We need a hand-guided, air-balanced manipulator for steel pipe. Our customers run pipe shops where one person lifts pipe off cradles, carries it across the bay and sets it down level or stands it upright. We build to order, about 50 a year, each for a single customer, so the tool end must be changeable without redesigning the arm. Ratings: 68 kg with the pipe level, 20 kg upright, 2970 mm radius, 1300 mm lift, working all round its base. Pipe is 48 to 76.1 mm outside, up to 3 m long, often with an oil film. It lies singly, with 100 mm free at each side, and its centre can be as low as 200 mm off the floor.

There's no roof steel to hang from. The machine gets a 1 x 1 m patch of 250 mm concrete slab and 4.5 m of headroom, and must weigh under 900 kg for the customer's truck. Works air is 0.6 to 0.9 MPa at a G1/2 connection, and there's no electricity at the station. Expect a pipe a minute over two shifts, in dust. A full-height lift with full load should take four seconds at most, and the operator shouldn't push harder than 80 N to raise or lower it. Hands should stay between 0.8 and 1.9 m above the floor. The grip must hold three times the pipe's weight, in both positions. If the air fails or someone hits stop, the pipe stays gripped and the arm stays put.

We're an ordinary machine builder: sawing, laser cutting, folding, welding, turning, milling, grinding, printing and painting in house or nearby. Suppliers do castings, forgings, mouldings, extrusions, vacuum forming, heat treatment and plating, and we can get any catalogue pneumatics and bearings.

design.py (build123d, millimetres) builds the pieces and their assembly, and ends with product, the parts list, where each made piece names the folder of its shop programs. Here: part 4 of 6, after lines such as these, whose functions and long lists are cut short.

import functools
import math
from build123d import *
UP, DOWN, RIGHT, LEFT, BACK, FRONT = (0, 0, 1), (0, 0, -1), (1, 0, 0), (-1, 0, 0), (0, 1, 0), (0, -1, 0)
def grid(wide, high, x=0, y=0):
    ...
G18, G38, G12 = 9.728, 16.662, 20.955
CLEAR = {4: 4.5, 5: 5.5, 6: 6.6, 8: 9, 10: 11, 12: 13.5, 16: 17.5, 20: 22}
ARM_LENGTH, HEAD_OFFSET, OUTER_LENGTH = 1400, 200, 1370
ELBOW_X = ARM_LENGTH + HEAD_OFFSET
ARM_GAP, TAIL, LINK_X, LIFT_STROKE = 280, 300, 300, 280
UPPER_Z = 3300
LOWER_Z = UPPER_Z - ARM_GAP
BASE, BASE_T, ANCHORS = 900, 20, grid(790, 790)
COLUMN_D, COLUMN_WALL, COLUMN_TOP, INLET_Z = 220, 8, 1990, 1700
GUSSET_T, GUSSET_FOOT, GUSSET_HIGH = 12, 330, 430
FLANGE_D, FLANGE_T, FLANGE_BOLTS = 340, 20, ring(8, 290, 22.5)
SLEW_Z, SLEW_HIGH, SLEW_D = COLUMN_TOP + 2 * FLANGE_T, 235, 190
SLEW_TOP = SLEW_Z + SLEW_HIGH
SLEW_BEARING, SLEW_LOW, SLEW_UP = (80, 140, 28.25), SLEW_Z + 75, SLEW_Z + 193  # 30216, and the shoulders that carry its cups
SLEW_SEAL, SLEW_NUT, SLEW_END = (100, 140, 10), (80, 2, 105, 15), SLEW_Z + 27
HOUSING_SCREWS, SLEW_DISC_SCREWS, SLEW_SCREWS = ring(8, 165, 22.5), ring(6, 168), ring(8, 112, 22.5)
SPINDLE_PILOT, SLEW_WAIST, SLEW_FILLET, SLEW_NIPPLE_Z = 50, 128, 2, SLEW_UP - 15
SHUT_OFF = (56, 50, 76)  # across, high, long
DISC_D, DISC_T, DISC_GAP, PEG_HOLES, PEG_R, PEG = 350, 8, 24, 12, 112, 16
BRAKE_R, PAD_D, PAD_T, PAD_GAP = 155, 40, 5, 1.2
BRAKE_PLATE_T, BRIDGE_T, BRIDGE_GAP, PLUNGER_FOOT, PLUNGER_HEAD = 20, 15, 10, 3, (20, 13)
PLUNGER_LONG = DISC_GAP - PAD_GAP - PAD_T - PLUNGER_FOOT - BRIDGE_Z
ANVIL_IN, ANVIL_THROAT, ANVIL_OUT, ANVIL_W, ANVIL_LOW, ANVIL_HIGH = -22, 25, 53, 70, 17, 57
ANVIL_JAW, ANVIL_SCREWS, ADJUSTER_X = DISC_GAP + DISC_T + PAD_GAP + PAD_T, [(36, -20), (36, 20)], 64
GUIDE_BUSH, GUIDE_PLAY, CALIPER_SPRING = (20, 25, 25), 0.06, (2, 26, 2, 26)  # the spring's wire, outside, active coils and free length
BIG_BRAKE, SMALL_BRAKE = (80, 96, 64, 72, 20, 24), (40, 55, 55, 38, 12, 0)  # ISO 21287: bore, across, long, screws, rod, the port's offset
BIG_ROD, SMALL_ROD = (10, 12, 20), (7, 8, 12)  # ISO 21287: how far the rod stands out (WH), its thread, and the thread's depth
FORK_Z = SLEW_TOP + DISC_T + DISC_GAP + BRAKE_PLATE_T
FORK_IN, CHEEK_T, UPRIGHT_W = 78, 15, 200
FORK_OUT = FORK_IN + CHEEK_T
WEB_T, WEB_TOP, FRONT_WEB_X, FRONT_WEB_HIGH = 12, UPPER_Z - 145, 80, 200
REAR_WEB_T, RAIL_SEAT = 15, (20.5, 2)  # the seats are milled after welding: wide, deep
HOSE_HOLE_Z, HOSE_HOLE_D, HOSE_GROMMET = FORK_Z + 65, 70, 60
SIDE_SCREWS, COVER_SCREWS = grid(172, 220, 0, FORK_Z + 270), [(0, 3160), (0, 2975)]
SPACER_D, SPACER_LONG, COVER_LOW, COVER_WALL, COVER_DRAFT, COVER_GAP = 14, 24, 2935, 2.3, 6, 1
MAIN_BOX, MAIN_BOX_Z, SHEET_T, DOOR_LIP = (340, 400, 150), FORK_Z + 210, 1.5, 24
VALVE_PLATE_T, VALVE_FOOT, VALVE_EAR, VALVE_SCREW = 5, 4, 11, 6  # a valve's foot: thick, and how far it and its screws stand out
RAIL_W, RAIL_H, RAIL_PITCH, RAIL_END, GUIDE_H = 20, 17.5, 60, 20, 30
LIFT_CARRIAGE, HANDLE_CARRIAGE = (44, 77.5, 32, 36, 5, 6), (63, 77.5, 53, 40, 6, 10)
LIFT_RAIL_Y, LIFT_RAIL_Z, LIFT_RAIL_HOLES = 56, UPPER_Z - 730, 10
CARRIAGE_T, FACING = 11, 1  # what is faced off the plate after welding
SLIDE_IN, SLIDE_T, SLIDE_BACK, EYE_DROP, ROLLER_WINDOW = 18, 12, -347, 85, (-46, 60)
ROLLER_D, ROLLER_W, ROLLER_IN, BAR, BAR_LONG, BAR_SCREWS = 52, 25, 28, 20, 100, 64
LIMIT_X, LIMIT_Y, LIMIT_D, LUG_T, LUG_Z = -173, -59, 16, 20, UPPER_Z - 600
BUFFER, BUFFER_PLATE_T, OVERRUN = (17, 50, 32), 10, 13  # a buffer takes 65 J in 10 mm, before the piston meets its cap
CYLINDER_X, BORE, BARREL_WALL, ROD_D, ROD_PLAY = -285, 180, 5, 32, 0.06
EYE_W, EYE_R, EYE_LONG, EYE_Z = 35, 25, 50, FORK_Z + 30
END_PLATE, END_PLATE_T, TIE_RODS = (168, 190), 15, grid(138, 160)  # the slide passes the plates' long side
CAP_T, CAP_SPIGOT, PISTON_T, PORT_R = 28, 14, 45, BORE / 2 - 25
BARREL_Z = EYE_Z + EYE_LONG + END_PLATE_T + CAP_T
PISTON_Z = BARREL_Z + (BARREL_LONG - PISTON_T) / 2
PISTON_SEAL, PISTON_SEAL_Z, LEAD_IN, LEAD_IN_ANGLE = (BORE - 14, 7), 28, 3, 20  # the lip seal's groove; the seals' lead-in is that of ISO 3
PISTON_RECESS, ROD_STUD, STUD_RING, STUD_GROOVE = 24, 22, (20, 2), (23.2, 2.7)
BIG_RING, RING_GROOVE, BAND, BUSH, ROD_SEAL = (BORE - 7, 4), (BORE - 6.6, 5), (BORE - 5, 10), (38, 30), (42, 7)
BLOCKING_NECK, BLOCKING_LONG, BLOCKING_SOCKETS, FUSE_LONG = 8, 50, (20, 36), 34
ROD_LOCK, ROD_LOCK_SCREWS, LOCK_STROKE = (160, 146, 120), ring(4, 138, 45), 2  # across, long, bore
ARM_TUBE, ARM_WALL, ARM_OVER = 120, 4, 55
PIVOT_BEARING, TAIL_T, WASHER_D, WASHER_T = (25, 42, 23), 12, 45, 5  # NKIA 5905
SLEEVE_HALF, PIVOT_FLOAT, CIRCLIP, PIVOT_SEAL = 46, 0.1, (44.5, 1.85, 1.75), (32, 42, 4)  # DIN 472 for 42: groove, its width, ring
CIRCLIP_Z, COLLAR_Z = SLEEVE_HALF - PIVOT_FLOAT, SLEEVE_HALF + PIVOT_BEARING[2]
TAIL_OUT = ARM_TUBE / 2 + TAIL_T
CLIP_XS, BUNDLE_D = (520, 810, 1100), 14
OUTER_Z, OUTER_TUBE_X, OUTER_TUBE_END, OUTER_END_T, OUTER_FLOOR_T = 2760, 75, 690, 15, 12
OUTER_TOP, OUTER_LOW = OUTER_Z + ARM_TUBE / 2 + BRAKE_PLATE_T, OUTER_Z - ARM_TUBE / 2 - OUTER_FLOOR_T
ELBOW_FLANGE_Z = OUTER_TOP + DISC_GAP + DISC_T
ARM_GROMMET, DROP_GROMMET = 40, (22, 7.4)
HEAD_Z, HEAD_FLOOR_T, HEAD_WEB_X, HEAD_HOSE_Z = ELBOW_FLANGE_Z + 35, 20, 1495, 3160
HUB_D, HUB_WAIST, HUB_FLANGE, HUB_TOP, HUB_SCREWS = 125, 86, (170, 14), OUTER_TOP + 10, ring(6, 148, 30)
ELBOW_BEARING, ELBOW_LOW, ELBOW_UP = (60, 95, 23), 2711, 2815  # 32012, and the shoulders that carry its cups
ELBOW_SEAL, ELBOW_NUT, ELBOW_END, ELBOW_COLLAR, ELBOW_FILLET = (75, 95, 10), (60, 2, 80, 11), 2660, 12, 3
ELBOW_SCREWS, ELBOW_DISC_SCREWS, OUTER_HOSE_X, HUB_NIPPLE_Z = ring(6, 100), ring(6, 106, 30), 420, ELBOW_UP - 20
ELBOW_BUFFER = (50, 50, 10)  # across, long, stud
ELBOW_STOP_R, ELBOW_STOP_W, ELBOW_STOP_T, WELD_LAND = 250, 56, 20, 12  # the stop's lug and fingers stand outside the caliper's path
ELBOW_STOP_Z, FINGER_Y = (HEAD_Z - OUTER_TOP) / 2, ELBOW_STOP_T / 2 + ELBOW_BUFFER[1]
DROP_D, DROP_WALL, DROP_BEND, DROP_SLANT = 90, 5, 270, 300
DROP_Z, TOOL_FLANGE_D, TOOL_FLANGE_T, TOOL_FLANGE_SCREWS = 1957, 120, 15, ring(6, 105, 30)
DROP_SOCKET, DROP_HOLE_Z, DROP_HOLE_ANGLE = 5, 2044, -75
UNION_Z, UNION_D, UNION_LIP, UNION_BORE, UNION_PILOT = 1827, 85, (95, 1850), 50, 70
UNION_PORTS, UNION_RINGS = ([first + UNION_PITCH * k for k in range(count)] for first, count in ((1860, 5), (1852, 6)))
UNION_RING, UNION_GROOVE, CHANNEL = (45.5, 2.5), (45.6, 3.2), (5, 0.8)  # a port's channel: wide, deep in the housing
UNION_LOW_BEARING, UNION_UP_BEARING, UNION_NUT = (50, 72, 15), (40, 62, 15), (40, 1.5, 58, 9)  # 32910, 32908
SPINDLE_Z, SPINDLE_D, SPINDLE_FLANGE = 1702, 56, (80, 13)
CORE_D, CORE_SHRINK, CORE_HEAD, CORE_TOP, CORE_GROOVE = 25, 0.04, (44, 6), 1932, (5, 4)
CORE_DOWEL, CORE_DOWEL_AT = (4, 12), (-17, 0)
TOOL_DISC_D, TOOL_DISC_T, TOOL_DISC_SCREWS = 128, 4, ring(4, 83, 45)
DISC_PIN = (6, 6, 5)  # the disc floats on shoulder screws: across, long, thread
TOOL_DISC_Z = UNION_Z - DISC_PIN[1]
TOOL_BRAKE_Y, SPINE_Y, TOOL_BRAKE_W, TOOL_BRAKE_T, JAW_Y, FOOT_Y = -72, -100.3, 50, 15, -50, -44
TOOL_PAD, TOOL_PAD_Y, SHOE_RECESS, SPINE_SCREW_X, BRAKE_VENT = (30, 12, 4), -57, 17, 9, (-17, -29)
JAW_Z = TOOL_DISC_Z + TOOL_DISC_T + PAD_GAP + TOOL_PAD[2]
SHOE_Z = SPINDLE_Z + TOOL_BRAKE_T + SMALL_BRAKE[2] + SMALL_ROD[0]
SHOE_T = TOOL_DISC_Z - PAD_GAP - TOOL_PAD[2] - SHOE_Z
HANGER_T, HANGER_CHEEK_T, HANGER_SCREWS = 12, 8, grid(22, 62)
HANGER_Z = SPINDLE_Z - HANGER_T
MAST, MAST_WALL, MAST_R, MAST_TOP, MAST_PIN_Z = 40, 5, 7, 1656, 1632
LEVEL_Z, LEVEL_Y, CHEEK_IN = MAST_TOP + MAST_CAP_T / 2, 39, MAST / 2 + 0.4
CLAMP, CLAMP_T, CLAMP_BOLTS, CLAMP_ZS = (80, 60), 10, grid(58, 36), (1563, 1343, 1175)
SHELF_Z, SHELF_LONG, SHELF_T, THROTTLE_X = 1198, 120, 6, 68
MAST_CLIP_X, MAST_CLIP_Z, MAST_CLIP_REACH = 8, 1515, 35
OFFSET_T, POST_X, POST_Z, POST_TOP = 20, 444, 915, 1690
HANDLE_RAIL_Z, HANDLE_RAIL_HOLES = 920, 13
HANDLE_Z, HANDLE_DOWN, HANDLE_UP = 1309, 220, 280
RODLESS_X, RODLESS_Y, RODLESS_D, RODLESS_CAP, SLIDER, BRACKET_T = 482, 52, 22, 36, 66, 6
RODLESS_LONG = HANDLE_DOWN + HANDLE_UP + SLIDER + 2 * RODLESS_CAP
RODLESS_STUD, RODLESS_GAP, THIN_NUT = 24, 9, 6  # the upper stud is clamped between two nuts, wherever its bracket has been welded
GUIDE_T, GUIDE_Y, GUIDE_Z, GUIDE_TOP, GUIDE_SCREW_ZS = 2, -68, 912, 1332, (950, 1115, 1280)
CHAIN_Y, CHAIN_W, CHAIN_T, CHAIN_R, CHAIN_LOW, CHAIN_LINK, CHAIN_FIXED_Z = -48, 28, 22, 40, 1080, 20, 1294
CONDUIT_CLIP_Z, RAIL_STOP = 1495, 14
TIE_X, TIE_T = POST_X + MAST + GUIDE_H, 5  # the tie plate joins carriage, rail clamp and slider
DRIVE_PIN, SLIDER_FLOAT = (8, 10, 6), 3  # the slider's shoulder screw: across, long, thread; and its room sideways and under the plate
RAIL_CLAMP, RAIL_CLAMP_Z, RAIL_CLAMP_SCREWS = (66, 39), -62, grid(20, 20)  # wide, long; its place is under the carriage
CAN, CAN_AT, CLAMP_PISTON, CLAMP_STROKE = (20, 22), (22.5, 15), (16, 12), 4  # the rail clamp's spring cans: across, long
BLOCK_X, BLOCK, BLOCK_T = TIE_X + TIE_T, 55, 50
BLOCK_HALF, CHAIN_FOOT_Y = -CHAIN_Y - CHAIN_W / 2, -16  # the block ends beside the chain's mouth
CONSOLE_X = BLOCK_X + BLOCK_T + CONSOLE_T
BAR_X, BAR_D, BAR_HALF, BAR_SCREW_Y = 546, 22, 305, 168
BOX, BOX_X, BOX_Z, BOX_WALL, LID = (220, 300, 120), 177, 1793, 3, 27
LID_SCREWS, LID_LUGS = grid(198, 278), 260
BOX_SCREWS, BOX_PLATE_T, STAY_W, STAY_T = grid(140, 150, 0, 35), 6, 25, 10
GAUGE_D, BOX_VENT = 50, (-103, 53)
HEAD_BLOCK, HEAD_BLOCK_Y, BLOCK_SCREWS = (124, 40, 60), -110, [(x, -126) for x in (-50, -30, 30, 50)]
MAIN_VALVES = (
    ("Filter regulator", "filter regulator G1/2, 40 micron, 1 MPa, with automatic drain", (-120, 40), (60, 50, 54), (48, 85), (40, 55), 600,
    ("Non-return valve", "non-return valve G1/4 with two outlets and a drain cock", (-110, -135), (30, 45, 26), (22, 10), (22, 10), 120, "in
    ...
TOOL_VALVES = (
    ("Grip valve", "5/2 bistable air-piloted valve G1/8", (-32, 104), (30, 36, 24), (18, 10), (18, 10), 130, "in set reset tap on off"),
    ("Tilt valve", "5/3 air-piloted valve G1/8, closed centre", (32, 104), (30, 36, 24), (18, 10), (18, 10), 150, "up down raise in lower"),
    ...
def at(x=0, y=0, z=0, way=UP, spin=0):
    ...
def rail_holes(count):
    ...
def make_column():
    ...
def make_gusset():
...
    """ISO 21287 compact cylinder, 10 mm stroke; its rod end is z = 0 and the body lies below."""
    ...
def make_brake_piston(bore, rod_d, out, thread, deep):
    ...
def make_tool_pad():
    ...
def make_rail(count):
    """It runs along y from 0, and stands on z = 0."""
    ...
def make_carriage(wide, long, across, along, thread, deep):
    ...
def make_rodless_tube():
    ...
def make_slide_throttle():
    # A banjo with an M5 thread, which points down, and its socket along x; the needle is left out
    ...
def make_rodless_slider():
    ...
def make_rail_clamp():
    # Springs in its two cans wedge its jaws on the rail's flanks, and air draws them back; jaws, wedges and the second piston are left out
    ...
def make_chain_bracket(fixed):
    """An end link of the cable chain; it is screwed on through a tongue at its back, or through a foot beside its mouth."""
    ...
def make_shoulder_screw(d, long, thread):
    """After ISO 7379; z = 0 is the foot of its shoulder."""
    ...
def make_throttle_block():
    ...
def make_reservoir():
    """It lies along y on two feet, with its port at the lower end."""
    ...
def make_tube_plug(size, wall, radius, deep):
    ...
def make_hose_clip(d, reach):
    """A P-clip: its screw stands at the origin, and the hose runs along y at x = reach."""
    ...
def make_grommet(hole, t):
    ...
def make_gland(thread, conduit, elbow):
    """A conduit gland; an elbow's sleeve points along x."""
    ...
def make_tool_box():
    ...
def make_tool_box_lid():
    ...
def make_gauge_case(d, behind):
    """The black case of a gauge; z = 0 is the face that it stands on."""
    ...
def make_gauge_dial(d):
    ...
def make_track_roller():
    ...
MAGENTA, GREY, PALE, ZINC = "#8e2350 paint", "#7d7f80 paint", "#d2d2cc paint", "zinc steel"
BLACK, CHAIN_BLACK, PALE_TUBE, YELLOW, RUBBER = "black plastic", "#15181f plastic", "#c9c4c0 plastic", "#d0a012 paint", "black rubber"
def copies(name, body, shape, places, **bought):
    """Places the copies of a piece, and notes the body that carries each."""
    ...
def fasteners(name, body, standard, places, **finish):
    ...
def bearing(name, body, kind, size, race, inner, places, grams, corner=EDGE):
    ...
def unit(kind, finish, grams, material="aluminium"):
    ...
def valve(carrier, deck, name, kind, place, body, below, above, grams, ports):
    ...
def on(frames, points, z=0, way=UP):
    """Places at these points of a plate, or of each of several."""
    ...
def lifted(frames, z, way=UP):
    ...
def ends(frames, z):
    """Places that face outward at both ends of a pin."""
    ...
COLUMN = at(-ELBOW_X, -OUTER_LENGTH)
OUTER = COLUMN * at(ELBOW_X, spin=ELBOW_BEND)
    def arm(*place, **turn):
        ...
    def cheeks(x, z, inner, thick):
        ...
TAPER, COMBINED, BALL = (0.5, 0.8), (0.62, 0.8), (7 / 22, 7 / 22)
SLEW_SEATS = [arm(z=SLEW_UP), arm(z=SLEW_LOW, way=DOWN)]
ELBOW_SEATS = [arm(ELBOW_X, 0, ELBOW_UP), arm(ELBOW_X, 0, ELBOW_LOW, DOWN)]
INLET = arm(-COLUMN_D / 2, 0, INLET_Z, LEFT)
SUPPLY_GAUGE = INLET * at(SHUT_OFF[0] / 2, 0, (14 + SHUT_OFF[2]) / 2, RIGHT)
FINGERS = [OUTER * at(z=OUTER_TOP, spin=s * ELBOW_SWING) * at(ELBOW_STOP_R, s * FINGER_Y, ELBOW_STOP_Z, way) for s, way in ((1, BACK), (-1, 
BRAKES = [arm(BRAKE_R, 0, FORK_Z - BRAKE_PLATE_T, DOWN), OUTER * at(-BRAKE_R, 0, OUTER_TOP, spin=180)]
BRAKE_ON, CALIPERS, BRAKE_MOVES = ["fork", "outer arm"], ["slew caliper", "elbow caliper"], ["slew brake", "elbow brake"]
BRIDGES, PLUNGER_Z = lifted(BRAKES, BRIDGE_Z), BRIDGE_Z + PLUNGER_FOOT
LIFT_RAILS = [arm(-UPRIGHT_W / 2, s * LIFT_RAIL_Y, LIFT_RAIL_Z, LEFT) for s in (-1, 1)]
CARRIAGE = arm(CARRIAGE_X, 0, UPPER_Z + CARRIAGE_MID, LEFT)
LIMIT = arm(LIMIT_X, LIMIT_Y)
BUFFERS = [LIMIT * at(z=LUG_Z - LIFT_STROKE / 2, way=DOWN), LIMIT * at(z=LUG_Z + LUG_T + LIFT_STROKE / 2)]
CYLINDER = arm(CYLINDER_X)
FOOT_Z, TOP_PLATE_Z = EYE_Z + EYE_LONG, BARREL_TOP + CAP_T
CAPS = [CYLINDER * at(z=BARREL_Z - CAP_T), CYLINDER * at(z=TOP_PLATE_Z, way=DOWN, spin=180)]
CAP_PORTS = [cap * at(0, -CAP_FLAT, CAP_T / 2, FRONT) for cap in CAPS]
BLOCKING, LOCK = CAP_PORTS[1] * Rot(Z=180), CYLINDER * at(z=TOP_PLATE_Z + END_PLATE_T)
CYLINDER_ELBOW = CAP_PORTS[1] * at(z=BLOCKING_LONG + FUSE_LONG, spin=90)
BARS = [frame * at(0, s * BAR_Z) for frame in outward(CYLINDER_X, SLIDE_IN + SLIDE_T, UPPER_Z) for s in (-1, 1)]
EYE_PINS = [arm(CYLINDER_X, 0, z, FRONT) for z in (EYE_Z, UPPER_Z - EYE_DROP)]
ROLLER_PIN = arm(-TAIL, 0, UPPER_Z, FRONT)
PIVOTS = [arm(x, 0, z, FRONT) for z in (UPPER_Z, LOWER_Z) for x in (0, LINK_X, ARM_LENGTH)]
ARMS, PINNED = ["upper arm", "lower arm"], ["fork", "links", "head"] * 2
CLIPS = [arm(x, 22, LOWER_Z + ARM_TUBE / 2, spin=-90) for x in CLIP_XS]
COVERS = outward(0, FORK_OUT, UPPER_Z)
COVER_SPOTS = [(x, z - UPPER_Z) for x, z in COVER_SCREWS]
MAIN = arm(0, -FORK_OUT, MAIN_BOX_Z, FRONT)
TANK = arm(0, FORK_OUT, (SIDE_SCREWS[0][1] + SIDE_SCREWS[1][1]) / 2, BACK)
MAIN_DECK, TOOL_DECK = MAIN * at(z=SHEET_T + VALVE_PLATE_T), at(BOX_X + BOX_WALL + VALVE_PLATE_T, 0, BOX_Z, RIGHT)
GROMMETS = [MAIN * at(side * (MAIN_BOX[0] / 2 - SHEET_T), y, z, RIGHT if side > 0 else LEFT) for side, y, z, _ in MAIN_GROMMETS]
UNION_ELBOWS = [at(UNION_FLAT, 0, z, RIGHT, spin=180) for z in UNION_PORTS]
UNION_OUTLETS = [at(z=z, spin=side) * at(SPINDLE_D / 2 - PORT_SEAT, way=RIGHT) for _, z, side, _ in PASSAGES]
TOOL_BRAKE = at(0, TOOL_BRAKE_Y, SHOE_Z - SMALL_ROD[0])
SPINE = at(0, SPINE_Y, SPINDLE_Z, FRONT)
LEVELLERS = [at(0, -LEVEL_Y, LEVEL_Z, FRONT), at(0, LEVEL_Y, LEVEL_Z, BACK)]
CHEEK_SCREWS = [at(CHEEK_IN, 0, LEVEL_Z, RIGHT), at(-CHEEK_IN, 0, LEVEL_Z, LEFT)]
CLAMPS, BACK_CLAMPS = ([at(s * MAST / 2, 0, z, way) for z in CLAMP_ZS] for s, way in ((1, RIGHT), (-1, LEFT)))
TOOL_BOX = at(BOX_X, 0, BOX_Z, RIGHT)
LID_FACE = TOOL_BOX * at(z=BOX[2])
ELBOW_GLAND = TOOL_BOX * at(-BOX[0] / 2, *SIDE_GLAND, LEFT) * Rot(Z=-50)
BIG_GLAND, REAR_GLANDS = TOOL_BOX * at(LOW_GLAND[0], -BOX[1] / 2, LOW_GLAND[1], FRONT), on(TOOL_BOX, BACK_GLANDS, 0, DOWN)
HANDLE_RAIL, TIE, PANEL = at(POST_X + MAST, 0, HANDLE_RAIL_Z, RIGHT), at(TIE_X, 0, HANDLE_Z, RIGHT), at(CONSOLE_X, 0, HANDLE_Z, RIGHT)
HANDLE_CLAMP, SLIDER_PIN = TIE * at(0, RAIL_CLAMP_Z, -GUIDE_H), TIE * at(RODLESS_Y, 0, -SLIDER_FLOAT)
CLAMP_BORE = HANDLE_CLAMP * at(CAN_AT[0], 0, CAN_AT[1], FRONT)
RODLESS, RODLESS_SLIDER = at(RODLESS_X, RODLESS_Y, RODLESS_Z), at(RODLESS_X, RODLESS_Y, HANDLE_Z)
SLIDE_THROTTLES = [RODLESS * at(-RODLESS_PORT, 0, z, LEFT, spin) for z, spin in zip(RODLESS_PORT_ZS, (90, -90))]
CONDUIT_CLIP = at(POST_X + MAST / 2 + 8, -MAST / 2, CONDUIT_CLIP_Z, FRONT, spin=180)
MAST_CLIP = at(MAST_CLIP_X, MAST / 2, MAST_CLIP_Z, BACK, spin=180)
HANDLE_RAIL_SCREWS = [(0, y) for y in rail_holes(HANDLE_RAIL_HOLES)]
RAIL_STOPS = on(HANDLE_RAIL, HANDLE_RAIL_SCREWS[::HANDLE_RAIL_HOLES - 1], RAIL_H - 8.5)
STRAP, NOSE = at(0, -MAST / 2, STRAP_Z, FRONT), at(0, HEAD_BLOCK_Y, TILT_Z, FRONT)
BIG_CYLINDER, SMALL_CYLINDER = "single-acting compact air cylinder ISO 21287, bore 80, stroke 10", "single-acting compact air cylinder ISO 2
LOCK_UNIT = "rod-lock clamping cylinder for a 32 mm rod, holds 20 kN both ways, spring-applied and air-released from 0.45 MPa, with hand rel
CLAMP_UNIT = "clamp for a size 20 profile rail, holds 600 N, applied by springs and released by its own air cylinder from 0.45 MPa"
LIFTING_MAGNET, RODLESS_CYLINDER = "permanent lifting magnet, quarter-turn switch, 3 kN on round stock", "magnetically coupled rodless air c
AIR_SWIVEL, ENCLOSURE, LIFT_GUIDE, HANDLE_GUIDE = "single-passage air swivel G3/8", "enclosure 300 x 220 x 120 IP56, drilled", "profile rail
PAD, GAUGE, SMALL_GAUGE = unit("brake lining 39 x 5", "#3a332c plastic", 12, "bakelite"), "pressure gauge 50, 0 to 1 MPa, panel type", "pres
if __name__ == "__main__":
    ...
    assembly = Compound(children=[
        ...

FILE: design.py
        *fasteners("Anchor stud", "ground", "ROD M20x50", on(COLUMN, ANCHORS, 50)),  # Anchor stud
        *fasteners("Anchor nut", "ground", "ISO4032 M20", on(COLUMN, ANCHORS, BASE_T + 3)),  # Anchor nut
        *copies("Column", "ground", make_column(), arm(z=BASE_T)),  # Column
        *copies("Gusset", "ground", make_gusset(), [arm(spin=45 + 90 * k) * at(COLUMN_D / 2, GUSSET_T / 2, BASE_T, FRONT) for k in range(4)]),  # Gusset
        *copies("Column flange", "ground", make_column_flange(), arm(z=COLUMN_TOP)),  # Column flange
        *copies("Shut-off valve", "ground", make_shut_off_valve(), INLET, **unit("lockable 3/2 shut-off and dump valve G1/2, with bulkhead nipple", "#c8343c paint", 450)),  # Shut-off valve
        *copies("Supply gauge", "ground", make_gauge_case(44, 0), SUPPLY_GAUGE, **unit(SMALL_GAUGE, BLACK, 30, "ABS")),  # Supply gauge
        *copies("Supply gauge dial", "ground", make_gauge_dial(44), SUPPLY_GAUGE, **unit(SMALL_GAUGE, "white plastic", 8)),  # Supply gauge dial
        *copies("Air inlet", "ground", make_fitting(G12, 12, False), INLET * at(z=SHUT_OFF[2]), **unit("push-in fitting G1/2 for 12 mm tube", "nickel", 60, "brass")),  # Air inlet
        *copies("Mounting flange", "ground", make_mounting_flange(), arm(z=COLUMN_TOP + FLANGE_T)),  # Mounting flange
        *fasteners("Flange bolt", "ground", "ISO4017 M16x60", on(COLUMN, FLANGE_BOLTS, SLEW_Z)),  # Flange bolt
        *fasteners("Flange nut", "ground", "ISO4032 M16", on(COLUMN, FLANGE_BOLTS, COLUMN_TOP, DOWN)),  # Flange nut
        *copies("Slew housing", "ground", make_slew_housing(), arm(z=SLEW_Z)),  # Slew housing
        *fasteners("Housing screw", "ground", "ISO4762 M12x40", on(COLUMN, HOUSING_SCREWS, SLEW_Z - FLANGE_T, DOWN)),  # Housing screw
        *copies("Grease nipple", ["ground", "outer arm"], make_grease_nipple(), [arm(0, SLEW_D / 2, SLEW_NIPPLE_Z, BACK), OUTER * at(0, (HUB_D - 0.5) / 2, HUB_NIPPLE_Z, BACK)], **unit("grease nipple DIN 71412 A M6", ZINC, 3, "steel")),  # Grease nipple
        *bearing("Slew bearing cup", "ground", "taper roller bearing 30216", SLEW_BEARING, TAPER, False, SLEW_SEATS, 550),  # Slew bearing cup
        *bearing("Slew bearing cone", "fork", "taper roller bearing 30216", SLEW_BEARING, TAPER, True, SLEW_SEATS, 1100, corner=2.5),  # Slew bearing cone
        *copies("Slew seal", "ground", make_lip_seal(*SLEW_SEAL), arm(z=SLEW_TOP - SLEW_SEAL[2] - 2), **unit("shaft seal 100 x 140 x 10", RUBBER, 90, "rubber NBR")),  # Slew seal
        *copies("Slew disc", "ground", make_slew_disc(), arm(z=SLEW_TOP)),  # Slew disc
        *fasteners("Slew disc screw", "ground", "ISO4762 M8x20", on(COLUMN, SLEW_DISC_SCREWS, SLEW_TOP + DISC_T)),  # Slew disc screw
        *copies("Slew spindle", "fork", make_slew_spindle(), arm(z=SLEW_END)),  # Slew spindle
        *copies("Slew locknut", "fork", make_locknut(*SLEW_NUT), arm(z=SLEW_LOW - SLEW_BEARING[2], way=DOWN), **unit("self-locking bearing nut M80x2", ZINC, 400, "steel")),  # Slew locknut
        *copies("Air swivel stem", "fork", make_air_swivel_stem(), arm(z=SLEW_END), **unit(AIR_SWIVEL, "nickel", 70, "steel")),  # Air swivel stem
        *copies("Air swivel body", "ground", make_air_swivel_body(), arm(z=SLEW_END), **unit(AIR_SWIVEL, "brass", 220, "brass")),  # Air swivel body
        *copies("Fork plate", "fork", make_fork_plate(), arm(z=FORK_Z - BRAKE_PLATE_T)),  # Fork plate
        *fasteners("Slew spindle screw", "fork", "ISO4762 M12x40", on(COLUMN, SLEW_SCREWS, FORK_Z)),  # Slew spindle screw
        *copies("Fork upright", "fork", make_fork_upright(), cheeks(0, FORK_Z, FORK_IN, CHEEK_T)),  # Fork upright
        *copies("Rear web", "fork", make_rear_web(), arm(REAR_WEB_T - RAIL_SEAT[1] - UPRIGHT_W / 2, 0, FORK_Z, LEFT)),  # Rear web
        *copies("Front web", "fork", make_front_web(), arm(FRONT_WEB_X - WEB_T, 0, FORK_Z, RIGHT)),  # Front web
        *copies("Cylinder rib", "fork", make_cylinder_rib(), cheeks(CYLINDER_X, FORK_Z, SLIDE_IN, SLIDE_T)),  # Cylinder rib
        *copies("Power fitting", "fork", make_fitting(G38, 10, False), arm(z=FORK_Z), **unit("push-in fitting G3/8 for 10 mm tube", "nickel", 35, "brass")),  # Power fitting
        *copies("Guide bush", BRAKE_ON, make_ring(*GUIDE_BUSH), on(BRAKES, ANVIL_SCREWS, 0, DOWN), **unit("sintered bronze bush 20 x 25 x 25", "bronze", 30, "sintered bronze")),  # Guide bush
        *copies("Caliper spring", BRAKE_ON, make_caliper_spring(), on(BRAKES, ANVIL_SCREWS)),  # Caliper spring
        *copies("Guide sleeve", CALIPERS, make_guide_sleeve(), on(BRIDGES, ANVIL_SCREWS, BRIDGE_T)),  # Guide sleeve
        *copies("Brake bridge", CALIPERS, make_brake_bridge(), BRIDGES),  # Brake bridge
        *fasteners("Caliper adjuster", CALIPERS, "ISO4017 M8x40", on(BRAKES, [(ADJUSTER_X, 0)], -BRAKE_PLATE_T - 40, DOWN)),  # Caliper adjuster

        *fasteners("Adjuster nut", CALIPERS, "ISO4032 M8", on(BRIDGES, [(ADJUSTER_X, 0)], 0, DOWN)),  # Adjuster nut
        *copies("Brake anvil", CALIPERS, make_brake_anvil(), BRAKES),  # Brake anvil
        *fasteners("Anvil screw", CALIPERS, "ISO4762 M10x100", on(BRAKES, ANVIL_SCREWS, ANVIL_HIGH)),  # Anvil screw
        *copies("Anvil lining", CALIPERS, make_ring(0, PAD_D - 1, PAD_T), lifted(BRAKES, ANVIL_JAW, DOWN), **PAD),  # Anvil lining
        *copies("Brake cylinder", CALIPERS, make_brake_cylinder(*BIG_BRAKE), BRIDGES, **unit(BIG_CYLINDER, "aluminium", 950)),  # Brake cylinder
        *copies("Brake piston", BRAKE_MOVES, make_brake_piston(BIG_BRAKE[0], BIG_BRAKE[4], *BIG_ROD), BRIDGES, **unit(BIG_CYLINDER, "chrome", 320, "steel")),  # Brake piston
        *fasteners("Brake cylinder screw", CALIPERS, "ISO4762 M8x80", on(BRIDGES, grid(BIG_BRAKE[3], BIG_BRAKE[3]), -BIG_BRAKE[2], DOWN)),  # Brake cylinder screw
        *copies("Brake plunger", BRAKE_MOVES, make_brake_plunger(), lifted(BRAKES, PLUNGER_Z)),  # Brake plunger
        *fasteners("Plunger screw", BRAKE_MOVES, "ISO4762 M12x55", lifted(BRAKES, PLUNGER_Z + PLUNGER_LONG - PLUNGER_HEAD[1])),  # Plunger screw
        *copies("Plunger lining", BRAKE_MOVES, make_ring(PLUNGER_HEAD[0], PAD_D - 1, PAD_T), lifted(BRAKES, PLUNGER_Z + PLUNGER_LONG), **unit("brake lining ring 39 x 20 x 5", "#3a332c plastic", 9, "bakelite")),  # Plunger lining
        *copies("Lift rail", "fork", make_rail(LIFT_RAIL_HOLES), LIFT_RAILS, **unit(LIFT_GUIDE, "steel", 1280, "steel")),  # Lift rail
        *fasteners("Lift rail screw", "fork", "ISO4762 M5x16", on(LIFT_RAILS, [(0, y) for y in rail_holes(LIFT_RAIL_HOLES)], RAIL_H - 8.5)),  # Lift rail screw
        *copies("Lift carriage", "slide", make_carriage(*LIFT_CARRIAGE), on(CARRIAGE, CARRIAGES, -GUIDE_H), **unit(LIFT_GUIDE, "steel", 300, "steel")),  # Lift carriage
        *copies("Carriage plate", "slide", make_carriage_plate(), CARRIAGE),  # Carriage plate
        *fasteners("Carriage screw", "slide", "ISO4762 M5x16", on(CARRIAGE, CARRIAGE_SCREWS, CARRIAGE_T)),  # Carriage screw
        *copies("Slide plate", "slide", make_slide_plate(), cheeks(CYLINDER_X, UPPER_Z, SLIDE_IN, SLIDE_T)),  # Slide plate
        *copies("Wear bar", "slide", make_wear_bar(), BARS),  # Wear bar
        *fasteners("Wear bar bolt", "slide", "ISO4017 M10x30", on(BARS, [(s * BAR_SCREWS / 2, 0) for s in (-1, 1)], BAR)),  # Wear bar bolt
        *copies("Limit lug", "slide", make_limit_lug(), LIMIT * at(z=LUG_Z)),  # Limit lug
        *fasteners("Limit rod", "fork", "ROD M16x650", LIMIT * at(z=FORK_Z + 608)),  # Limit rod
        *fasteners("Limit rod nut", "fork", "ISO4032 M16", lifted(LIMIT, FORK_Z) + lifted(LIMIT, FORK_Z - BRAKE_PLATE_T, DOWN)),  # Limit rod nut
        *copies("Lift buffer", "fork", make_ring(*BUFFER), BUFFERS, **unit("polyurethane spring 50 x 17 x 32, 90 Shore A", "#b5482a rubber", 70, "TPU")),  # Lift buffer
        *copies("Buffer plate", "fork", make_buffer_plate(), lifted(BUFFERS, BUFFER[2])),  # Buffer plate
        *fasteners("Limit nut", "fork", "ISO4032 M16", lifted(BUFFERS, BUFFER[2] + BUFFER_PLATE_T)),  # Limit nut
        *copies("Cylinder eye", ["fork", "slide"], make_cylinder_eye(), [frame * at(z=-EYE_W / 2, spin=spin) for frame, spin in zip(EYE_PINS, (90, -90))]),  # Cylinder eye
        *copies("Cylinder foot plate", "fork", make_cylinder_foot_plate(), CYLINDER * at(z=FOOT_Z)),  # Cylinder foot plate
        *fasteners("Eye screw, thread lock", "fork", "ISO4762 M20x35", CYLINDER * at(z=FOOT_Z + END_PLATE_T)),  # Eye screw, thread lock
        *copies("Cylinder bottom", "fork", make_cylinder_bottom(), CAPS[0]),  # Cylinder bottom
        *copies("Cylinder barrel", "fork", make_cylinder_barrel(), CYLINDER * at(z=BARREL_Z)),  # Cylinder barrel
        *copies("Cylinder head", "fork", make_cylinder_head(), CAPS[1]),  # Cylinder head
        *copies("Cap O-ring", "fork", make_o_ring(*BIG_RING), lifted(CAPS, CAP_T + 4 + RING_GROOVE[1] / 2), bought="ORING 173x4", material="rubber NBR"),  # Cap O-ring
        *copies("Rod bush", "fork", make_ring(ROD_D, *BUSH), CAPS[1] * at(z=CAP_T + CAP_SPIGOT - BUSH[1]), **unit("sintered bronze bush 32 x 38 x 30", "bronze", 70, "sintered bronze")),  # Rod bush
        *copies("Rod seal", "fork", make_lip_seal(ROD_D, *ROD_SEAL), CAPS[1] * at(z=ROD_SEAL[1], way=DOWN), **unit("rod seal 32 x 42 x 7", "green rubber", 4, "rubber NBR")),  # Rod seal
        *copies("Cylinder top plate", "fork", make_cylinder_top_plate(), CYLINDER * at(z=TOP_PLATE_Z)),  # Cylinder top plate
        *fasteners("Tie rod", "fork", "ROD M12x495", on(CYLINDER, TIE_RODS, TOP_PLATE_Z + END_PLATE_T + 15)),  # Tie rod
        *fasteners("Tie rod nut", "fork", "ISO4032 M12", on(CYLINDER, TIE_RODS, TOP_PLATE_Z + END_PLATE_T) + on(CYLINDER, TIE_RODS, FOOT_Z, DOWN)),  # Tie rod nut
        *copies("Rod lock", "fork", make_rod_lock(), LOCK, **unit(LOCK_UNIT, "aluminium", 7900)),  # Rod lock
        *copies("Rod lock piston", "lift brake", make_ring(ROD_D + 0.1, ROD_LOCK[2] - 0.1, 30), LOCK * at(z=30 + LOCK_STROKE), **unit(LOCK_UNIT, "steel", 2200, "steel")),  # Rod lock piston
        *fasteners("Rod lock screw", "fork", "ISO4762 M10x160", on(LOCK, ROD_LOCK_SCREWS, ROD_LOCK[1])),  # Rod lock screw
        *copies("Blocking valve", "fork", make_blocking_valve(), BLOCKING, **unit("2/2 air-piloted blocking valve G3/8, normally shut, with gauge port and hand bleed", "#5a6068 paint", 220)),  # Blocking valve
        *copies("Flow fuse", "fork", make_flow_fuse(), BLOCKING * at(z=BLOCKING_LONG), **unit("two-way excess flow valve G3/8, trips at 1000 Nl/min, with bleed", "brass", 90, "brass")),  # Flow fuse
        *copies("Cylinder fitting", "fork", make_fitting(G38, 14, True), CYLINDER_ELBOW, **unit("push-in elbow G3/8 for 14 mm tube", "nickel", 60, "brass")),  # Cylinder fitting
        *copies("Silencer", "fork", make_silencer(), CAP_PORTS[0], **unit("sintered silencer G3/8", "bronze", 30, "sintered bronze")),  # Silencer
        *copies("Piston", "slide", make_piston(), CYLINDER * at(z=PISTON_Z)),  # Piston
        *copies("Piston seal", "slide", make_piston_seal(), CYLINDER * at(z=PISTON_Z + PISTON_SEAL_Z), **unit("low-friction pneumatic piston lip seal 180 x 166 x 6.5", RUBBER, 19, "rubber NBR")),  # Piston seal
        *copies("Stud O-ring", "slide", make_o_ring(*STUD_RING), CYLINDER * at(z=PISTON_Z + PISTON_T - STUD_GROOVE[1] / 2), bought="ORING 20x2", material="rubber NBR"),  # Stud O-ring
        *copies("Guide band", "slide", make_guide_band(), CYLINDER * at(z=PISTON_Z + 8.1), **unit("piston guide tape 10 x 2.5, cut to length", "#c8b88a plastic", 24, "PTFE")),  # Guide band
        *copies("Piston rod", "slide", make_piston_rod(), CYLINDER * at(z=PISTON_Z + PISTON_T)),  # Piston rod
        *fasteners("Piston nut, thread lock", "slide", "ISO4032 M20", CYLINDER * at(z=PISTON_Z + PISTON_RECESS, way=DOWN)),  # Piston nut, thread lock
        *copies("Eye pin", ["fork", "slide"], make_eye_pin(), EYE_PINS),  # Eye pin
        *copies("Arm tube", ARMS, make_arm_tube(), [arm(z=UPPER_Z), arm(z=LOWER_Z)]),  # Arm tube
        *copies("Pivot boss", ARMS, make_pivot_boss(), PIVOTS),  # Pivot boss
        *copies("Tail plate", "upper arm", make_tail_plate(), cheeks(0, UPPER_Z, ARM_TUBE / 2, TAIL_T)),  # Tail plate
        *copies("Tube plug", ARMS, make_tube_plug(ARM_TUBE, ARM_WALL, 8, 18), [arm(x, 0, z, way) for z in (UPPER_Z, LOWER_Z) for x, way in ((-ARM_OVER, LEFT), (ARM_LENGTH + ARM_OVER, RIGHT))], **unit("tube plug 120 x 120", BLACK, 60, "HDPE")),  # Tube plug
        *bearing("Pivot bearing outer ring", ARMS, "needle roller and angular ball bearing NKIA 5905", PIVOT_BEARING, COMBINED, False, ends(PIVOTS, CIRCLIP_Z), 65),  # Pivot bearing outer ring
        *bearing("Pivot bearing inner ring", PINNED, "needle roller and angular ball bearing NKIA 5905", PIVOT_BEARING, COMBINED, True, ends(PIVOTS, SLEEVE_HALF), 65),  # Pivot bearing inner ring
        *copies("Pivot circlip", ARMS, make_circlip(*CIRCLIP[::2]), ends(PIVOTS, CIRCLIP_Z - CIRCLIP[2]), **unit("circlip DIN 472 42 x 1.75", "blackened steel", 5, "spring steel"), flexible=True),  # Pivot circlip
        *copies("Pivot seal", ARMS, make_lip_seal(*PIVOT_SEAL), ends(PIVOTS, COLLAR_Z + 0.5), **unit("sealing ring G 32 x 42 x 4", RUBBER, 4, "rubber NBR")),  # Pivot seal
        *copies("Pivot sleeve", PINNED, make_pivot_sleeve(), PIVOTS),  # Pivot sleeve
        *copies("Pivot collar", PINNED, make_pivot_collar(), ends(PIVOTS, COLLAR_Z)),  # Pivot collar
        *copies("Pivot pin", PINNED, make_pivot_pin(), PIVOTS),  # Pivot pin
        *copies("Intermediate link", "links", make_intermediate_link(), cheeks(LINK_X, UPPER_Z - ARM_GAP / 2, FORK_IN, CHEEK_T)),  # Intermediate link
        *copies("Roller pin", "upper arm", make_roller_pin(), ROLLER_PIN),  # Roller pin
        *copies("Track roller", "upper arm", make_track_roller(), ends([ROLLER_PIN], ROLLER_IN), **unit("yoke track roller NUTR 25", "steel", 280, "bearing steel 100Cr6")),  # Track roller
        *copies("Inner roller sleeve", "upper arm", make_inner_roller_sleeve(), ROLLER_PIN * at(z=-ROLLER_IN)),  # Inner roller sleeve
        *copies("Outer roller sleeve", "upper arm", make_outer_roller_sleeve(), ends([ROLLER_PIN], ROLLER_IN + ROLLER_W)),  # Outer roller sleeve
        *copies("End washer", PINNED, make_end_washer(), ends(PIVOTS, FORK_OUT)),  # End washer
        *copies("End washer", ["fork", "slide", "upper arm"], make_end_washer(), ends(EYE_PINS, SLIDE_IN + SLIDE_T) + ends([ROLLER_PIN], TAIL_OUT)),  # End washer
        *copies("End washer", "magnet head", make_end_washer(), NOSE * at(z=HEAD_BLOCK[1])),  # End washer
        *fasteners("End bolt, thread lock", PINNED, "ISO4017 M10x20", ends(PIVOTS, FORK_OUT + WASHER_T)),  # End bolt, thread lock
        *fasteners("End bolt, thread lock", ["fork", "slide", "upper arm"], "ISO4017 M10x20", ends(EYE_PINS, SLIDE_IN + SLIDE_T + WASHER_T) + ends([ROLLER_PIN], TAIL_OUT + WASHER_T)),  # End bolt, thread lock
        *fasteners("Head screw, thread lock", "magnet head", "ISO4762 M10x20", NOSE * at(z=HEAD_BLOCK[1] + WASHER_T)),  # Head screw, thread lock
        *copies("Bundle clip", "lower arm", make_hose_clip(BUNDLE_D, 16), CLIPS, **unit("P-clip 15", BLACK, 4, "PA6")),  # Bundle clip
        *fasteners("Bundle clip screw", "lower arm", "ISO7380 M4x6", lifted(CLIPS, 2)),  # Bundle clip screw
        *copies("Fork cover", "fork", make_fork_cover(), COVERS),  # Fork cover
        *copies("Spacer", "fork", make_spacer(), on(COVERS, COVER_SPOTS)),  # Spacer
        *copies("Cover washer", "fork", make_ring(CLEAR[6], 25, 1.5), on(COVERS, COVER_SPOTS, SPACER_LONG + COVER_WALL), **unit("wide washer 6.6 x 25", ZINC, 5, "steel")),  # Cover washer
        *fasteners("Fork cover screw", "fork", "ISO7380 M6x40", on(COVERS, COVER_SPOTS, SPACER_LONG + COVER_WALL + 1.5)),  # Fork cover screw
        *copies("Main box", "fork", make_main_box(), MAIN),  # Main box
        *copies("Main valve plate", "fork", make_main_valve_plate(), MAIN * at(z=SHEET_T)),  # Main valve plate
        *fasteners("Main box screw, thread lock", "fork", "ISO4762 M8x20", on(MAIN_DECK, MAIN_BOX_SCREWS)),  # Main box screw, thread lock
        *valve("fork", MAIN_DECK, *MAIN_VALVES[0]),  # Filter regulator
        *valve("fork", MAIN_DECK, *MAIN_VALVES[1]),  # Non-return valve
        *valve("fork", MAIN_DECK, *MAIN_VALVES[2]),  # Supply manifold
        *valve("fork", MAIN_DECK, *MAIN_VALVES[3]),  # Empty balance regulator
        *valve("fork", MAIN_DECK, *MAIN_VALVES[4]),  # Supply monitor
        *valve("fork", MAIN_DECK, *MAIN_VALVES[5]),  # Set-down valve
        *valve("fork", MAIN_DECK, *MAIN_VALVES[6]),  # Load throttle
        *valve("fork", MAIN_DECK, *MAIN_VALVES[7]),  # Shuttle valve
        *valve("fork", MAIN_DECK, *MAIN_VALVES[8]),  # Relay
        *valve("fork", MAIN_DECK, *MAIN_VALVES[9]),  # Lock timer
        *valve("fork", MAIN_DECK, *MAIN_VALVES[10]),  # Brake valve
        *valve("fork", MAIN_DECK, *MAIN_VALVES[11]),  # Balance check valve
        *valve("fork", MAIN_DECK, *MAIN_VALVES[12]),  # Lock valve
        *fasteners("Main valve screw", "fork", "ISO4762 M4x8", on(MAIN_DECK, valve_screws(MAIN_VALVES), VALVE_FOOT)),  # Main valve screw
        *copies("Grommet", "fork", make_grommet(MAIN_GROMMETS[0][3], SHEET_T), GROMMETS, **unit("grommet 22", RUBBER, 3, "rubber")),  # Grommet
        *copies("Hose grommet", "fork", make_grommet(HOSE_GROMMET, VALVE_PLATE_T), MAIN_DECK * at(0, HOSE_HOLE_Z - MAIN_BOX_Z, 0, DOWN), **unit("grommet 60", RUBBER, 12, "rubber")),  # Hose grommet
        *copies("Main box door", "fork", make_main_box_door(), MAIN * at(z=DOOR_Z, way=DOWN)),  # Main box door
        *fasteners("Door screw", "fork", "TAPPING 4.2x9.5", [MAIN * at(x, y, DOOR_Z - DOOR_SCREW_Z, RIGHT if x > 0 else LEFT) for x, y in grid(MAIN_BOX[0] + 2 * SHEET_T + 0.4, 280)]),  # Door screw
        *copies("Reservoir", "fork", make_reservoir(), TANK, **unit("air reservoir 5 l, 1.1 MPa, with safety valve", MAGENTA, 3400, "steel")),  # Reservoir
        *fasteners("Reservoir screw, thread lock", "fork", "ISO4762 M8x16", [arm(x, FORK_OUT + 4, z, BACK) for x, z in SIDE_SCREWS]),  # Reservoir screw, thread lock
        *copies("Head cheek", "head", make_head_cheek(), cheeks(ARM_LENGTH, LOWER_Z, FORK_IN, CHEEK_T)),  # Head cheek
        *copies("Head web", "head", make_head_web(), arm(HEAD_WEB_X, 0, HEAD_Z + HEAD_FLOOR_T, RIGHT)),  # Head web
        *copies("Web grommet", "head", make_grommet(HOSE_GROMMET, WEB_T), arm(HEAD_WEB_X + WEB_T, 0, HEAD_HOSE_Z, LEFT), **unit("grommet 60 for 12 mm", RUBBER, 16, "rubber")),  # Web grommet
        *copies("Head floor", "head", make_head_floor(), arm(ELBOW_X, 0, HEAD_Z)),  # Head floor
        *copies("Stop lug", "head", make_stop_lug(), arm(ELBOW_X + ELBOW_STOP_R, ELBOW_STOP_T / 2, HEAD_Z - ELBOW_STOP_Z, FRONT, spin=180)),  # Stop lug
        *copies("Elbow spindle", "head", make_elbow_spindle(), arm(ELBOW_X, 0, ELBOW_END)),  # Elbow spindle
        *fasteners("Elbow spindle screw", "head", "ISO4762 M12x40", on(arm(ELBOW_X), ELBOW_SCREWS, HEAD_Z + HEAD_FLOOR_T)),  # Elbow spindle screw
        *copies("Elbow disc", "head", make_elbow_disc(), arm(ELBOW_X, 0, ELBOW_FLANGE_Z - DISC_T)),  # Elbow disc
        *fasteners("Elbow disc screw", "head", "ISO4762 M8x20", on(arm(ELBOW_X), ELBOW_DISC_SCREWS, ELBOW_FLANGE_Z - DISC_T, DOWN)),  # Elbow disc screw
        *copies("Elbow collar", "head", make_elbow_collar(), lifted(ELBOW_SEATS, ELBOW_BEARING[2])),  # Elbow collar
        *bearing("Elbow bearing cup", "outer arm", "taper roller bearing 32012", ELBOW_BEARING, TAPER, False, ELBOW_SEATS, 190),  # Elbow bearing cup
        *bearing("Elbow bearing cone", "head", "taper roller bearing 32012", ELBOW_BEARING, TAPER, True, ELBOW_SEATS, 400),  # Elbow bearing cone
        *copies("Elbow seal", "outer arm", make_lip_seal(*ELBOW_SEAL), lifted(ELBOW_SEATS, ELBOW_BEARING[2] + 1.5), **unit("shaft seal 75 x 95 x 10", RUBBER, 35, "rubber NBR")),  # Elbow seal
        *copies("Elbow locknut", "head", make_locknut(*ELBOW_NUT), ELBOW_SEATS[1] * at(z=ELBOW_BEARING[2] + ELBOW_COLLAR), **unit("self-locking bearing nut M60x2", ZINC, 170, "steel")),  # Elbow locknut
        *copies("Elbow hub", "outer arm", make_elbow_hub(), OUTER * at(z=OUTER_LOW)),  # Elbow hub
        *fasteners("Elbow hub screw", "outer arm", "ISO4762 M10x25", on(OUTER, HUB_SCREWS, OUTER_LOW - HUB_FLANGE[1], DOWN)),  # Elbow hub screw
        *copies("Outer arm top", "outer arm", make_outer_arm_top(), OUTER * at(z=OUTER_TOP - BRAKE_PLATE_T)),  # Outer arm top
        *copies("Outer arm floor", "outer arm", make_outer_arm_floor(), OUTER * at(z=OUTER_LOW)),  # Outer arm floor
        *copies("Outer arm tube", "outer arm", make_outer_arm_tube(), OUTER * at(z=OUTER_Z)),  # Outer arm tube
        *copies("Arm grommet", "outer arm", make_grommet(ARM_GROMMET, ARM_WALL), OUTER * at(OUTER_HOSE_X, 0, OUTER_Z - ARM_TUBE / 2), **unit("grommet 40", RUBBER, 7, "rubber")),  # Arm grommet
        *copies("Outer arm end", "outer arm", make_outer_arm_end(), OUTER * at(OUTER_TUBE_END, 0, OUTER_Z, RIGHT)),  # Outer arm end
        *copies("Stop finger", "outer arm", make_stop_finger(), FINGERS),  # Stop finger
        *copies("Elbow buffer", "outer arm", make_stud_buffer(*ELBOW_BUFFER), lifted(FINGERS, 0, DOWN), **unit("polyurethane buffer 50 x 50 with M10 stud, 80 Shore A, 100 J", "#b5482a rubber", 150, "TPU")),  # Elbow buffer
        *copies("Drop tube", "outer arm", make_drop_tube(), at(z=DROP_START)),  # Drop tube
        *copies("Drop grommet", "outer arm", make_grommet(*DROP_GROMMET), at(z=DROP_HOLE_Z, spin=DROP_HOLE_ANGLE) * at(DROP_D / 2, way=LEFT), **unit("grommet 22 for 7 mm", RUBBER, 3, "rubber")),  # Drop grommet
        *copies("Tool flange", "outer arm", make_tool_flange(), at(z=DROP_Z)),  # Tool flange
        *copies("Union housing", "outer arm", make_union_housing(), at(z=UNION_Z)),  # Union housing
        *fasteners("Tool flange screw", "outer arm", "ISO4762 M8x35", on(at(), TOOL_FLANGE_SCREWS, DROP_Z - UNION_FLANGE_T, DOWN), finish=ZINC),  # Tool flange screw
        *copies("Supply elbow", "outer arm", make_fitting(G18, 6, True), UNION_ELBOWS[0], **unit("push-in elbow G1/8 for 6 mm tube", "chrome", 16, "brass")),  # Supply elbow
        *copies("Union elbow", "outer arm", make_fitting(G18, 4, True), UNION_ELBOWS[1:], **unit("push-in elbow G1/8 for 4 mm tube", "chrome", 14, "brass")),  # Union elbow
        *bearing("Lower union bearing cup", "outer arm", "taper roller bearing 32910", UNION_LOW_BEARING, TAPER, False, at(z=UNION_Z + UNION_LOW_BEARING[2], way=DOWN), 60),  # Lower union bearing cup
        *bearing("Lower union bearing cone", "tool", "taper roller bearing 32910", UNION_LOW_BEARING, TAPER, True, at(z=UNION_Z + UNION_LOW_BEARING[2], way=DOWN), 130),  # Lower union bearing cone
        *bearing("Upper union bearing cup", "outer arm", "taper roller bearing 32908", UNION_UP_BEARING, TAPER, False, at(z=DROP_Z - UNION_UP_BEARING[2]), 50),  # Upper union bearing cup
        *bearing("Upper union bearing cone", "tool", "taper roller bearing 32908", UNION_UP_BEARING, TAPER, True, at(z=DROP_Z - UNION_UP_BEARING[2]), 110),  # Upper union bearing cone
        *copies("Union spindle", "tool", make_union_spindle(), at(z=SPINDLE_Z)),  # Union spindle
        *copies("Union core", "tool", make_union_core(), at(z=SPINDLE_Z)),  # Union core
        *fasteners("Core dowel", "tool", "ISO2338 4x12", at(*CORE_DOWEL_AT, SPINDLE_Z - CORE_HEAD[1])),  # Core dowel
        *copies("Union O-ring", "tool", make_o_ring(*UNION_RING), [at(z=z) for z in UNION_RINGS], bought="ORING 45.5x2.5", material="rubber NBR"),  # Union O-ring
        *copies("Union locknut", "tool", make_locknut(*UNION_NUT), at(z=DROP_Z), **unit("self-locking bearing nut M40x1.5", ZINC, 85, "steel")),  # Union locknut
        *copies("Supply fitting", "tool", make_fitting(G18, 6, False), UNION_OUTLETS[0], **unit("push-in fitting G1/8 for 6 mm tube", "chrome", 9, "brass")),  # Supply fitting
        *copies("Union fitting", "tool", make_fitting(G18, 4, False), UNION_OUTLETS[1:], **unit("push-in fitting G1/8 for 4 mm tube", "chrome", 8, "brass")),  # Union fitting
        *copies("Tool disc", "tool disc", make_tool_disc(), at(z=TOOL_DISC_Z)),  # Tool disc

        *copies("Tool disc screw", "outer arm", make_shoulder_screw(*DISC_PIN), on(at(), TOOL_DISC_SCREWS, UNION_Z, DOWN), **unit("shoulder screw ISO 7379 6 x 6, 12.9", "blackened steel", 5, "steel")),  # Tool disc screw
        *copies("Brake foot", "tool", make_brake_foot(), at(z=SPINDLE_Z)),  # Brake foot
        *copies("Brake spine", "tool", make_brake_spine(), SPINE),  # Brake spine
        *copies("Brake jaw", "tool", make_brake_jaw(), at(z=JAW_Z)),  # Brake jaw
        *fasteners("Spine screw", "tool", "ISO4762 M8x30", on(SPINE, SPINE_SCREWS, TOOL_BRAKE_T), finish=ZINC),  # Spine screw
        *copies("Tool brake cylinder", "tool", make_brake_cylinder(*SMALL_BRAKE), TOOL_BRAKE, **unit(SMALL_CYLINDER, "aluminium", 300)),  # Tool brake cylinder
        *copies("Tool brake piston", "tool brake", make_brake_piston(SMALL_BRAKE[0], SMALL_BRAKE[4], *SMALL_ROD), TOOL_BRAKE, **unit(SMALL_CYLINDER, "chrome", 80, "steel")),  # Tool brake piston
        *copies("Brake vent", "tool", make_vent(), TOOL_BRAKE * at(SMALL_BRAKE[1] / 2, *BRAKE_VENT, RIGHT), **unit("vent filter M5", BLACK, 2, "PA6")),  # Brake vent
        *fasteners("Brake foot screw", "tool", "ISO4762 M6x30", on(at(), TOOL_BRAKE_SCREWS[::2], SPINDLE_Z, DOWN)),  # Brake foot screw
        *fasteners("Brake mount screw", "tool", "ISO4762 M6x40", on(at(), TOOL_BRAKE_SCREWS[1::2], HANGER_Z, DOWN)),  # Brake mount screw
        *copies("Brake shoe", "tool brake", make_brake_shoe(), at(0, TOOL_BRAKE_Y, SHOE_Z)),  # Brake shoe
        *fasteners("Shoe screw", "tool brake", "ISO4762 M8x30", at(0, TOOL_BRAKE_Y, SHOE_Z + SHOE_T - SHOE_RECESS)),  # Shoe screw
        *copies("Tool brake lining", ["tool brake", "tool"], make_tool_pad(), [at(0, TOOL_PAD_Y, SHOE_Z + SHOE_T), at(0, TOOL_PAD_Y, JAW_Z, DOWN)], **unit("brake lining 30 x 12 x 4", "#3a332c plastic", 4, "bakelite")),  # Tool brake lining
        *copies("Hanger plate", "tool", make_hanger_plate(), at(z=HANGER_Z)),  # Hanger plate
        *fasteners("Hanger screw", "tool", "ISO4762 M8x25", on(at(), HANGER_SCREWS, HANGER_Z, DOWN)),  # Hanger screw
        *copies("Hanger cheek", "tool", make_hanger_cheek(), [at(CHEEK_IN, 0, MAST_PIN_Z, RIGHT), at(-CHEEK_IN, 0, MAST_PIN_Z, LEFT)]),  # Hanger cheek
        *copies("Levelling plate", "tool", make_levelling_plate(), LEVELLERS),  # Levelling plate
        *fasteners("Levelling screw", "tool", "ISO4017 M8x40", lifted(LEVELLERS, MAST / 2 + 40 - LEVEL_Y)),  # Levelling screw
        *fasteners("Cheek screw", "tool", "ISO4017 M8x20", lifted(CHEEK_SCREWS, MAST / 2 + 20 - CHEEK_IN)),  # Cheek screw
        *fasteners("Levelling nut", "tool", "ISO4032 M8", lifted(LEVELLERS + CHEEK_SCREWS, HANGER_CHEEK_T)),  # Levelling nut
        *copies("Mast", "tool", make_mast(), at(z=MAST_Z)),  # Mast
        *copies("Mast cap", "tool", make_mast_cap(), at(z=MAST_TOP)),  # Mast cap
        *copies("Mast clip", "tool", make_hose_clip(16, MAST_CLIP_REACH), MAST_CLIP, **unit("P-clip 17, long tab", ZINC, 9, "steel")),  # Mast clip
        *fasteners("Mast clip screw", "tool", "ISO7380 M5x8", lifted(MAST_CLIP, 2)),  # Mast clip screw
        *fasteners("Mast bolt", "tool", "ISO4017 M12x70", at(CHEEK_IN + HANGER_CHEEK_T, 0, MAST_PIN_Z, RIGHT)),  # Mast bolt
        *fasteners("Mast nut, thread lock", "tool", "ISO4032 M12", at(-CHEEK_IN - HANGER_CHEEK_T, 0, MAST_PIN_Z, LEFT)),  # Mast nut, thread lock
        *copies("Clamp plate", "tool", make_clamp_plate(), CLAMPS + BACK_CLAMPS),  # Clamp plate
        *fasteners("Clamp bolt", "tool", "ISO4017 M8x70", on(CLAMPS, CLAMP_BOLTS, CLAMP_T)),  # Clamp bolt
        *fasteners("Clamp nut", "tool", "ISO7040 M8", on(BACK_CLAMPS, CLAMP_BOLTS, CLAMP_T)),  # Clamp nut
        *copies("Offset arm", "tool", make_offset_arm(), [at(0, OFFSET_T / 2, z, FRONT) for z in CLAMP_ZS[:2]]),  # Offset arm
        *copies("Post", "tool", make_post(), at(POST_X + MAST / 2, 0, POST_Z)),  # Post
        *copies("Post plug", "tool", make_tube_plug(MAST, MAST_WALL, MAST_R, 12), at(POST_X + MAST / 2, 0, POST_TOP), **unit("tube plug 40 x 40", "#8c8e8f plastic", 7, "HDPE")),  # Post plug
        *copies("Cylinder bracket", "tool", make_cylinder_bracket(), lifted(RODLESS, -BRACKET_T) + lifted(RODLESS, RODLESS_LONG + RODLESS_GAP)),  # Cylinder bracket
        *copies("Box stay", "tool", make_box_stay(), at(BOX_X - BOX_PLATE_T, STAY_T / 2, STAY_Z, FRONT)),  # Box stay
        *copies("Box plate", "tool", make_box_plate(), TOOL_BOX * at(z=-BOX_PLATE_T)),  # Box plate
        *copies("Valve shelf", "tool", make_valve_shelf(), at(z=SHELF_Z)),  # Valve shelf
        *copies("Tilt throttles", "tool", make_throttle_block(), at(THROTTLE_X, 0, SHELF_Z), **unit("twin one-way throttle valve G1/8", "#55555a paint", 110)),  # Tilt throttles
        *fasteners("Throttle screw", "tool", "ISO7380 M4x12", on(at(), THROTTLE_SCREWS, SHELF_Z + SHELF_T)),  # Throttle screw
        *copies("Tool box", "tool", make_tool_box(), TOOL_BOX, **unit(ENCLOSURE, "#aaa7a0 plastic", 650, "ABS")),  # Tool box
        *copies("Tool box lid", "tool", make_tool_box_lid(), LID_FACE * at(way=DOWN), **unit(ENCLOSURE, "#c4c3c2 plastic", 330, "ABS")),  # Tool box lid
        *fasteners("Lid screw", "tool", "ISO4762 M4x30", on(LID_FACE, LID_SCREWS, -6), finish=ZINC),  # Lid screw
        *copies("Grip gauge", "tool", make_gauge_case(GAUGE_D, 22), LID_FACE, **unit(GAUGE, BLACK, 70, "ABS")),  # Grip gauge
        *copies("Grip gauge dial", "tool", make_gauge_dial(GAUGE_D), LID_FACE, **unit(GAUGE, "white plastic", 10)),  # Grip gauge dial
        *copies("Gauge ring nut", "tool", make_locknut(GAUGE_D - 6, 1.5, 58, 7), LID_FACE * at(z=-BOX_WALL, way=DOWN), **unit("ring nut M44x1.5", BLACK, 8, "PA6")),  # Gauge ring nut
        *copies("Tool valve plate", "tool", make_tool_valve_plate(), TOOL_BOX * at(z=BOX_WALL)),  # Tool valve plate
        *fasteners("Tool box screw", "tool", "ISO4762 M6x14", on(TOOL_DECK, BOX_SCREWS)),  # Tool box screw
        *valve("tool", TOOL_DECK, *TOOL_VALVES[0]),  # Grip valve
        *valve("tool", TOOL_DECK, *TOOL_VALVES[1]),  # Tilt valve
        *valve("tool", TOOL_DECK, *TOOL_VALVES[2]),  # Two-hand block
        *valve("tool", TOOL_DECK, *TOOL_VALVES[3]),  # Release timer
        *valve("tool", TOOL_DECK, *TOOL_VALVES[4]),  # Tilt interlock
        *valve("tool", TOOL_DECK, *TOOL_VALVES[5]),  # Logic block
        *valve("tool", TOOL_DECK, *TOOL_VALVES[6]),  # Threshold sensor
        *valve("tool", TOOL_DECK, *TOOL_VALVES[7]),  # Load valve
        *valve("tool", TOOL_DECK, *TOOL_VALVES[8]),  # Lost-load valve
        *valve("tool", TOOL_DECK, *TOOL_VALVES[9]),  # Slide regulator
        *valve("tool", TOOL_DECK, *TOOL_VALVES[10]),  # Upright limiter
        *valve("tool", TOOL_DECK, *TOOL_VALVES[11]),  # Level selector
        *valve("tool", TOOL_DECK, *TOOL_VALVES[12]),  # Run latch
        *valve("tool", TOOL_DECK, *TOOL_VALVES[13]),  # Actuator regulator
        *valve("tool", TOOL_DECK, *TOOL_VALVES[14]),  # Tilt enable valve
        *fasteners("Tool valve screw", "tool", "ISO4762 M4x8", on(TOOL_DECK, valve_screws(TOOL_VALVES), VALVE_FOOT)),  # Tool valve screw
        *copies("Box vent", "tool", make_vent(), TOOL_BOX * at(-BOX[0] / 2, *BOX_VENT, LEFT), **unit("vent filter M5", "#8f8c86 plastic", 2, "PA6")),  # Box vent
        *copies("Elbow gland", "tool", make_gland(25, 18, True), ELBOW_GLAND, **unit("conduit elbow gland M25", BLACK, 30, "PA6")),  # Elbow gland
        *copies("Console gland", "tool", make_gland(32, 24, False), BIG_GLAND, **unit("conduit gland M32", BLACK, 25, "PA6")),  # Console gland
        *copies("Head gland", "tool", make_gland(20, 16, False), REAR_GLANDS, **unit("conduit gland M20", BLACK, 12, "PA6")),  # Head gland
        *copies("Conduit clip", "tool", make_hose_clip(24, 22), CONDUIT_CLIP, **unit("P-clip 25", BLACK, 8, "PA6")),  # Conduit clip
        *fasteners("Conduit clip screw", "tool", "ISO7380 M5x8", lifted(CONDUIT_CLIP, 2)),  # Conduit clip screw
        *copies("Handle rail", "tool", make_rail(HANDLE_RAIL_HOLES), HANDLE_RAIL, **unit(HANDLE_GUIDE, "chrome", 1680, "steel")),  # Handle rail
        *fasteners("Handle rail screw", "tool", "ISO4762 M5x16", on(HANDLE_RAIL, HANDLE_RAIL_SCREWS[1:-1], RAIL_H - 8.5), finish=ZINC),  # Handle rail screw
        *copies("Rail stop", "tool", make_ring(CLEAR[5], 9, RAIL_STOP), RAIL_STOPS, **unit("spacer sleeve M5 x 14", ZINC, 4, "steel")),  # Rail stop
        *fasteners("Rail stop screw", "tool", "ISO4762 M5x30", lifted(RAIL_STOPS, RAIL_STOP)),  # Rail stop screw
        *copies("Handle carriage", "console", make_carriage(*HANDLE_CARRIAGE), TIE * at(z=-GUIDE_H), **unit(HANDLE_GUIDE, "steel", 400, "steel")),  # Handle carriage
        *copies("Rail clamp", "console", make_rail_clamp(), HANDLE_CLAMP, **unit(CLAMP_UNIT, "blackened steel", 290, "steel")),  # Rail clamp
        *copies("Rail clamp piston", "handle clamp", make_ring(0, CLAMP_PISTON[0] - 0.1, CLAMP_PISTON[1]), CLAMP_BORE, **unit(CLAMP_UNIT, "steel", 18, "steel")),  # Rail clamp piston
        *copies("Tie plate", "console", make_tie_plate(), TIE),  # Tie plate
        *fasteners("Rail clamp screw", "console", "ISO7380 M6x10", on(HANDLE_CLAMP, RAIL_CLAMP_SCREWS, GUIDE_H + TIE_T)),  # Rail clamp screw
        *copies("Rodless cylinder", "tool", make_rodless_tube(), RODLESS, **unit(RODLESS_CYLINDER, "stainless steel", 480, "stainless steel")),  # Rodless cylinder
        *copies("Rodless slider", "slider", make_rodless_slider(), RODLESS_SLIDER, **unit(RODLESS_CYLINDER, "aluminium", 260)),  # Rodless slider
        *copies("Slide throttle", "tool", make_slide_throttle(), SLIDE_THROTTLES, **unit("banjo throttle valve M5 for 4 mm tube, acting both ways, 0 to 40 l/min", "nickel", 10, "brass")),  # Slide throttle
        *copies("Slider pin, thread lock", "slider", make_shoulder_screw(*DRIVE_PIN), SLIDER_PIN, **unit("shoulder screw ISO 7379 8 x 10, 12.9", "blackened steel", 11, "steel")),  # Slider pin, thread lock
        *fasteners("Rodless nut", "tool", "ISO4035 M12", lifted(RODLESS, -BRACKET_T, DOWN) + [RODLESS * at(z=RODLESS_LONG + RODLESS_GAP + z) for z in (BRACKET_T, -THIN_NUT)]),  # Rodless nut
        *copies("Chain guide", "tool", make_chain_guide(), at(POST_X - GUIDE_T, 0, GUIDE_Z, RIGHT)),  # Chain guide
        *fasteners("Chain guide screw", "tool", "ISO7380 M5x8", [at(POST_X - GUIDE_T, 0, z, LEFT) for z in GUIDE_SCREW_ZS]),  # Chain guide screw
        *copies("Fixed chain end", "tool", make_chain_bracket(True), at(CHAIN_X, CHAIN_Y, CHAIN_FIXED_Z), **unit("cable chain end bracket 22 x 28, straight", CHAIN_BLACK, 8, "PA6")),  # Fixed chain end
        *copies("Moving chain end", "console", make_chain_bracket(False), at(CHAIN_END_X, CHAIN_Y, CHAIN_END_Z), **unit("cable chain end bracket 22 x 28, angled", CHAIN_BLACK, 8, "PA6")),  # Moving chain end
        *fasteners("Chain screw", ["tool", "console"], "ISO7380 M5x10", [at(POST_X - GUIDE_T, CHAIN_Y, CHAIN_SCREW_Z, LEFT), at(CHAIN_END_X, CHAIN_FOOT_Y, HANDLE_Z - BLOCK / 2 - 3, DOWN)]),  # Chain screw
        *copies("Console block", "console", make_console_block(), TIE * at(z=TIE_T)),  # Console block
        *copies("Console", "console", make_console(), at(CONSOLE_X, 0, HANDLE_Z, LEFT)),  # Console
        *fasteners("Console screw", "console", "ISO4762 M6x65", on(PANEL, CONSOLE_SCREWS), finish=ZINC),  # Console screw
        *copies("Handlebar", "console", make_handlebar(), at(BAR_X, 0, HANDLE_Z, BACK)),  # Handlebar
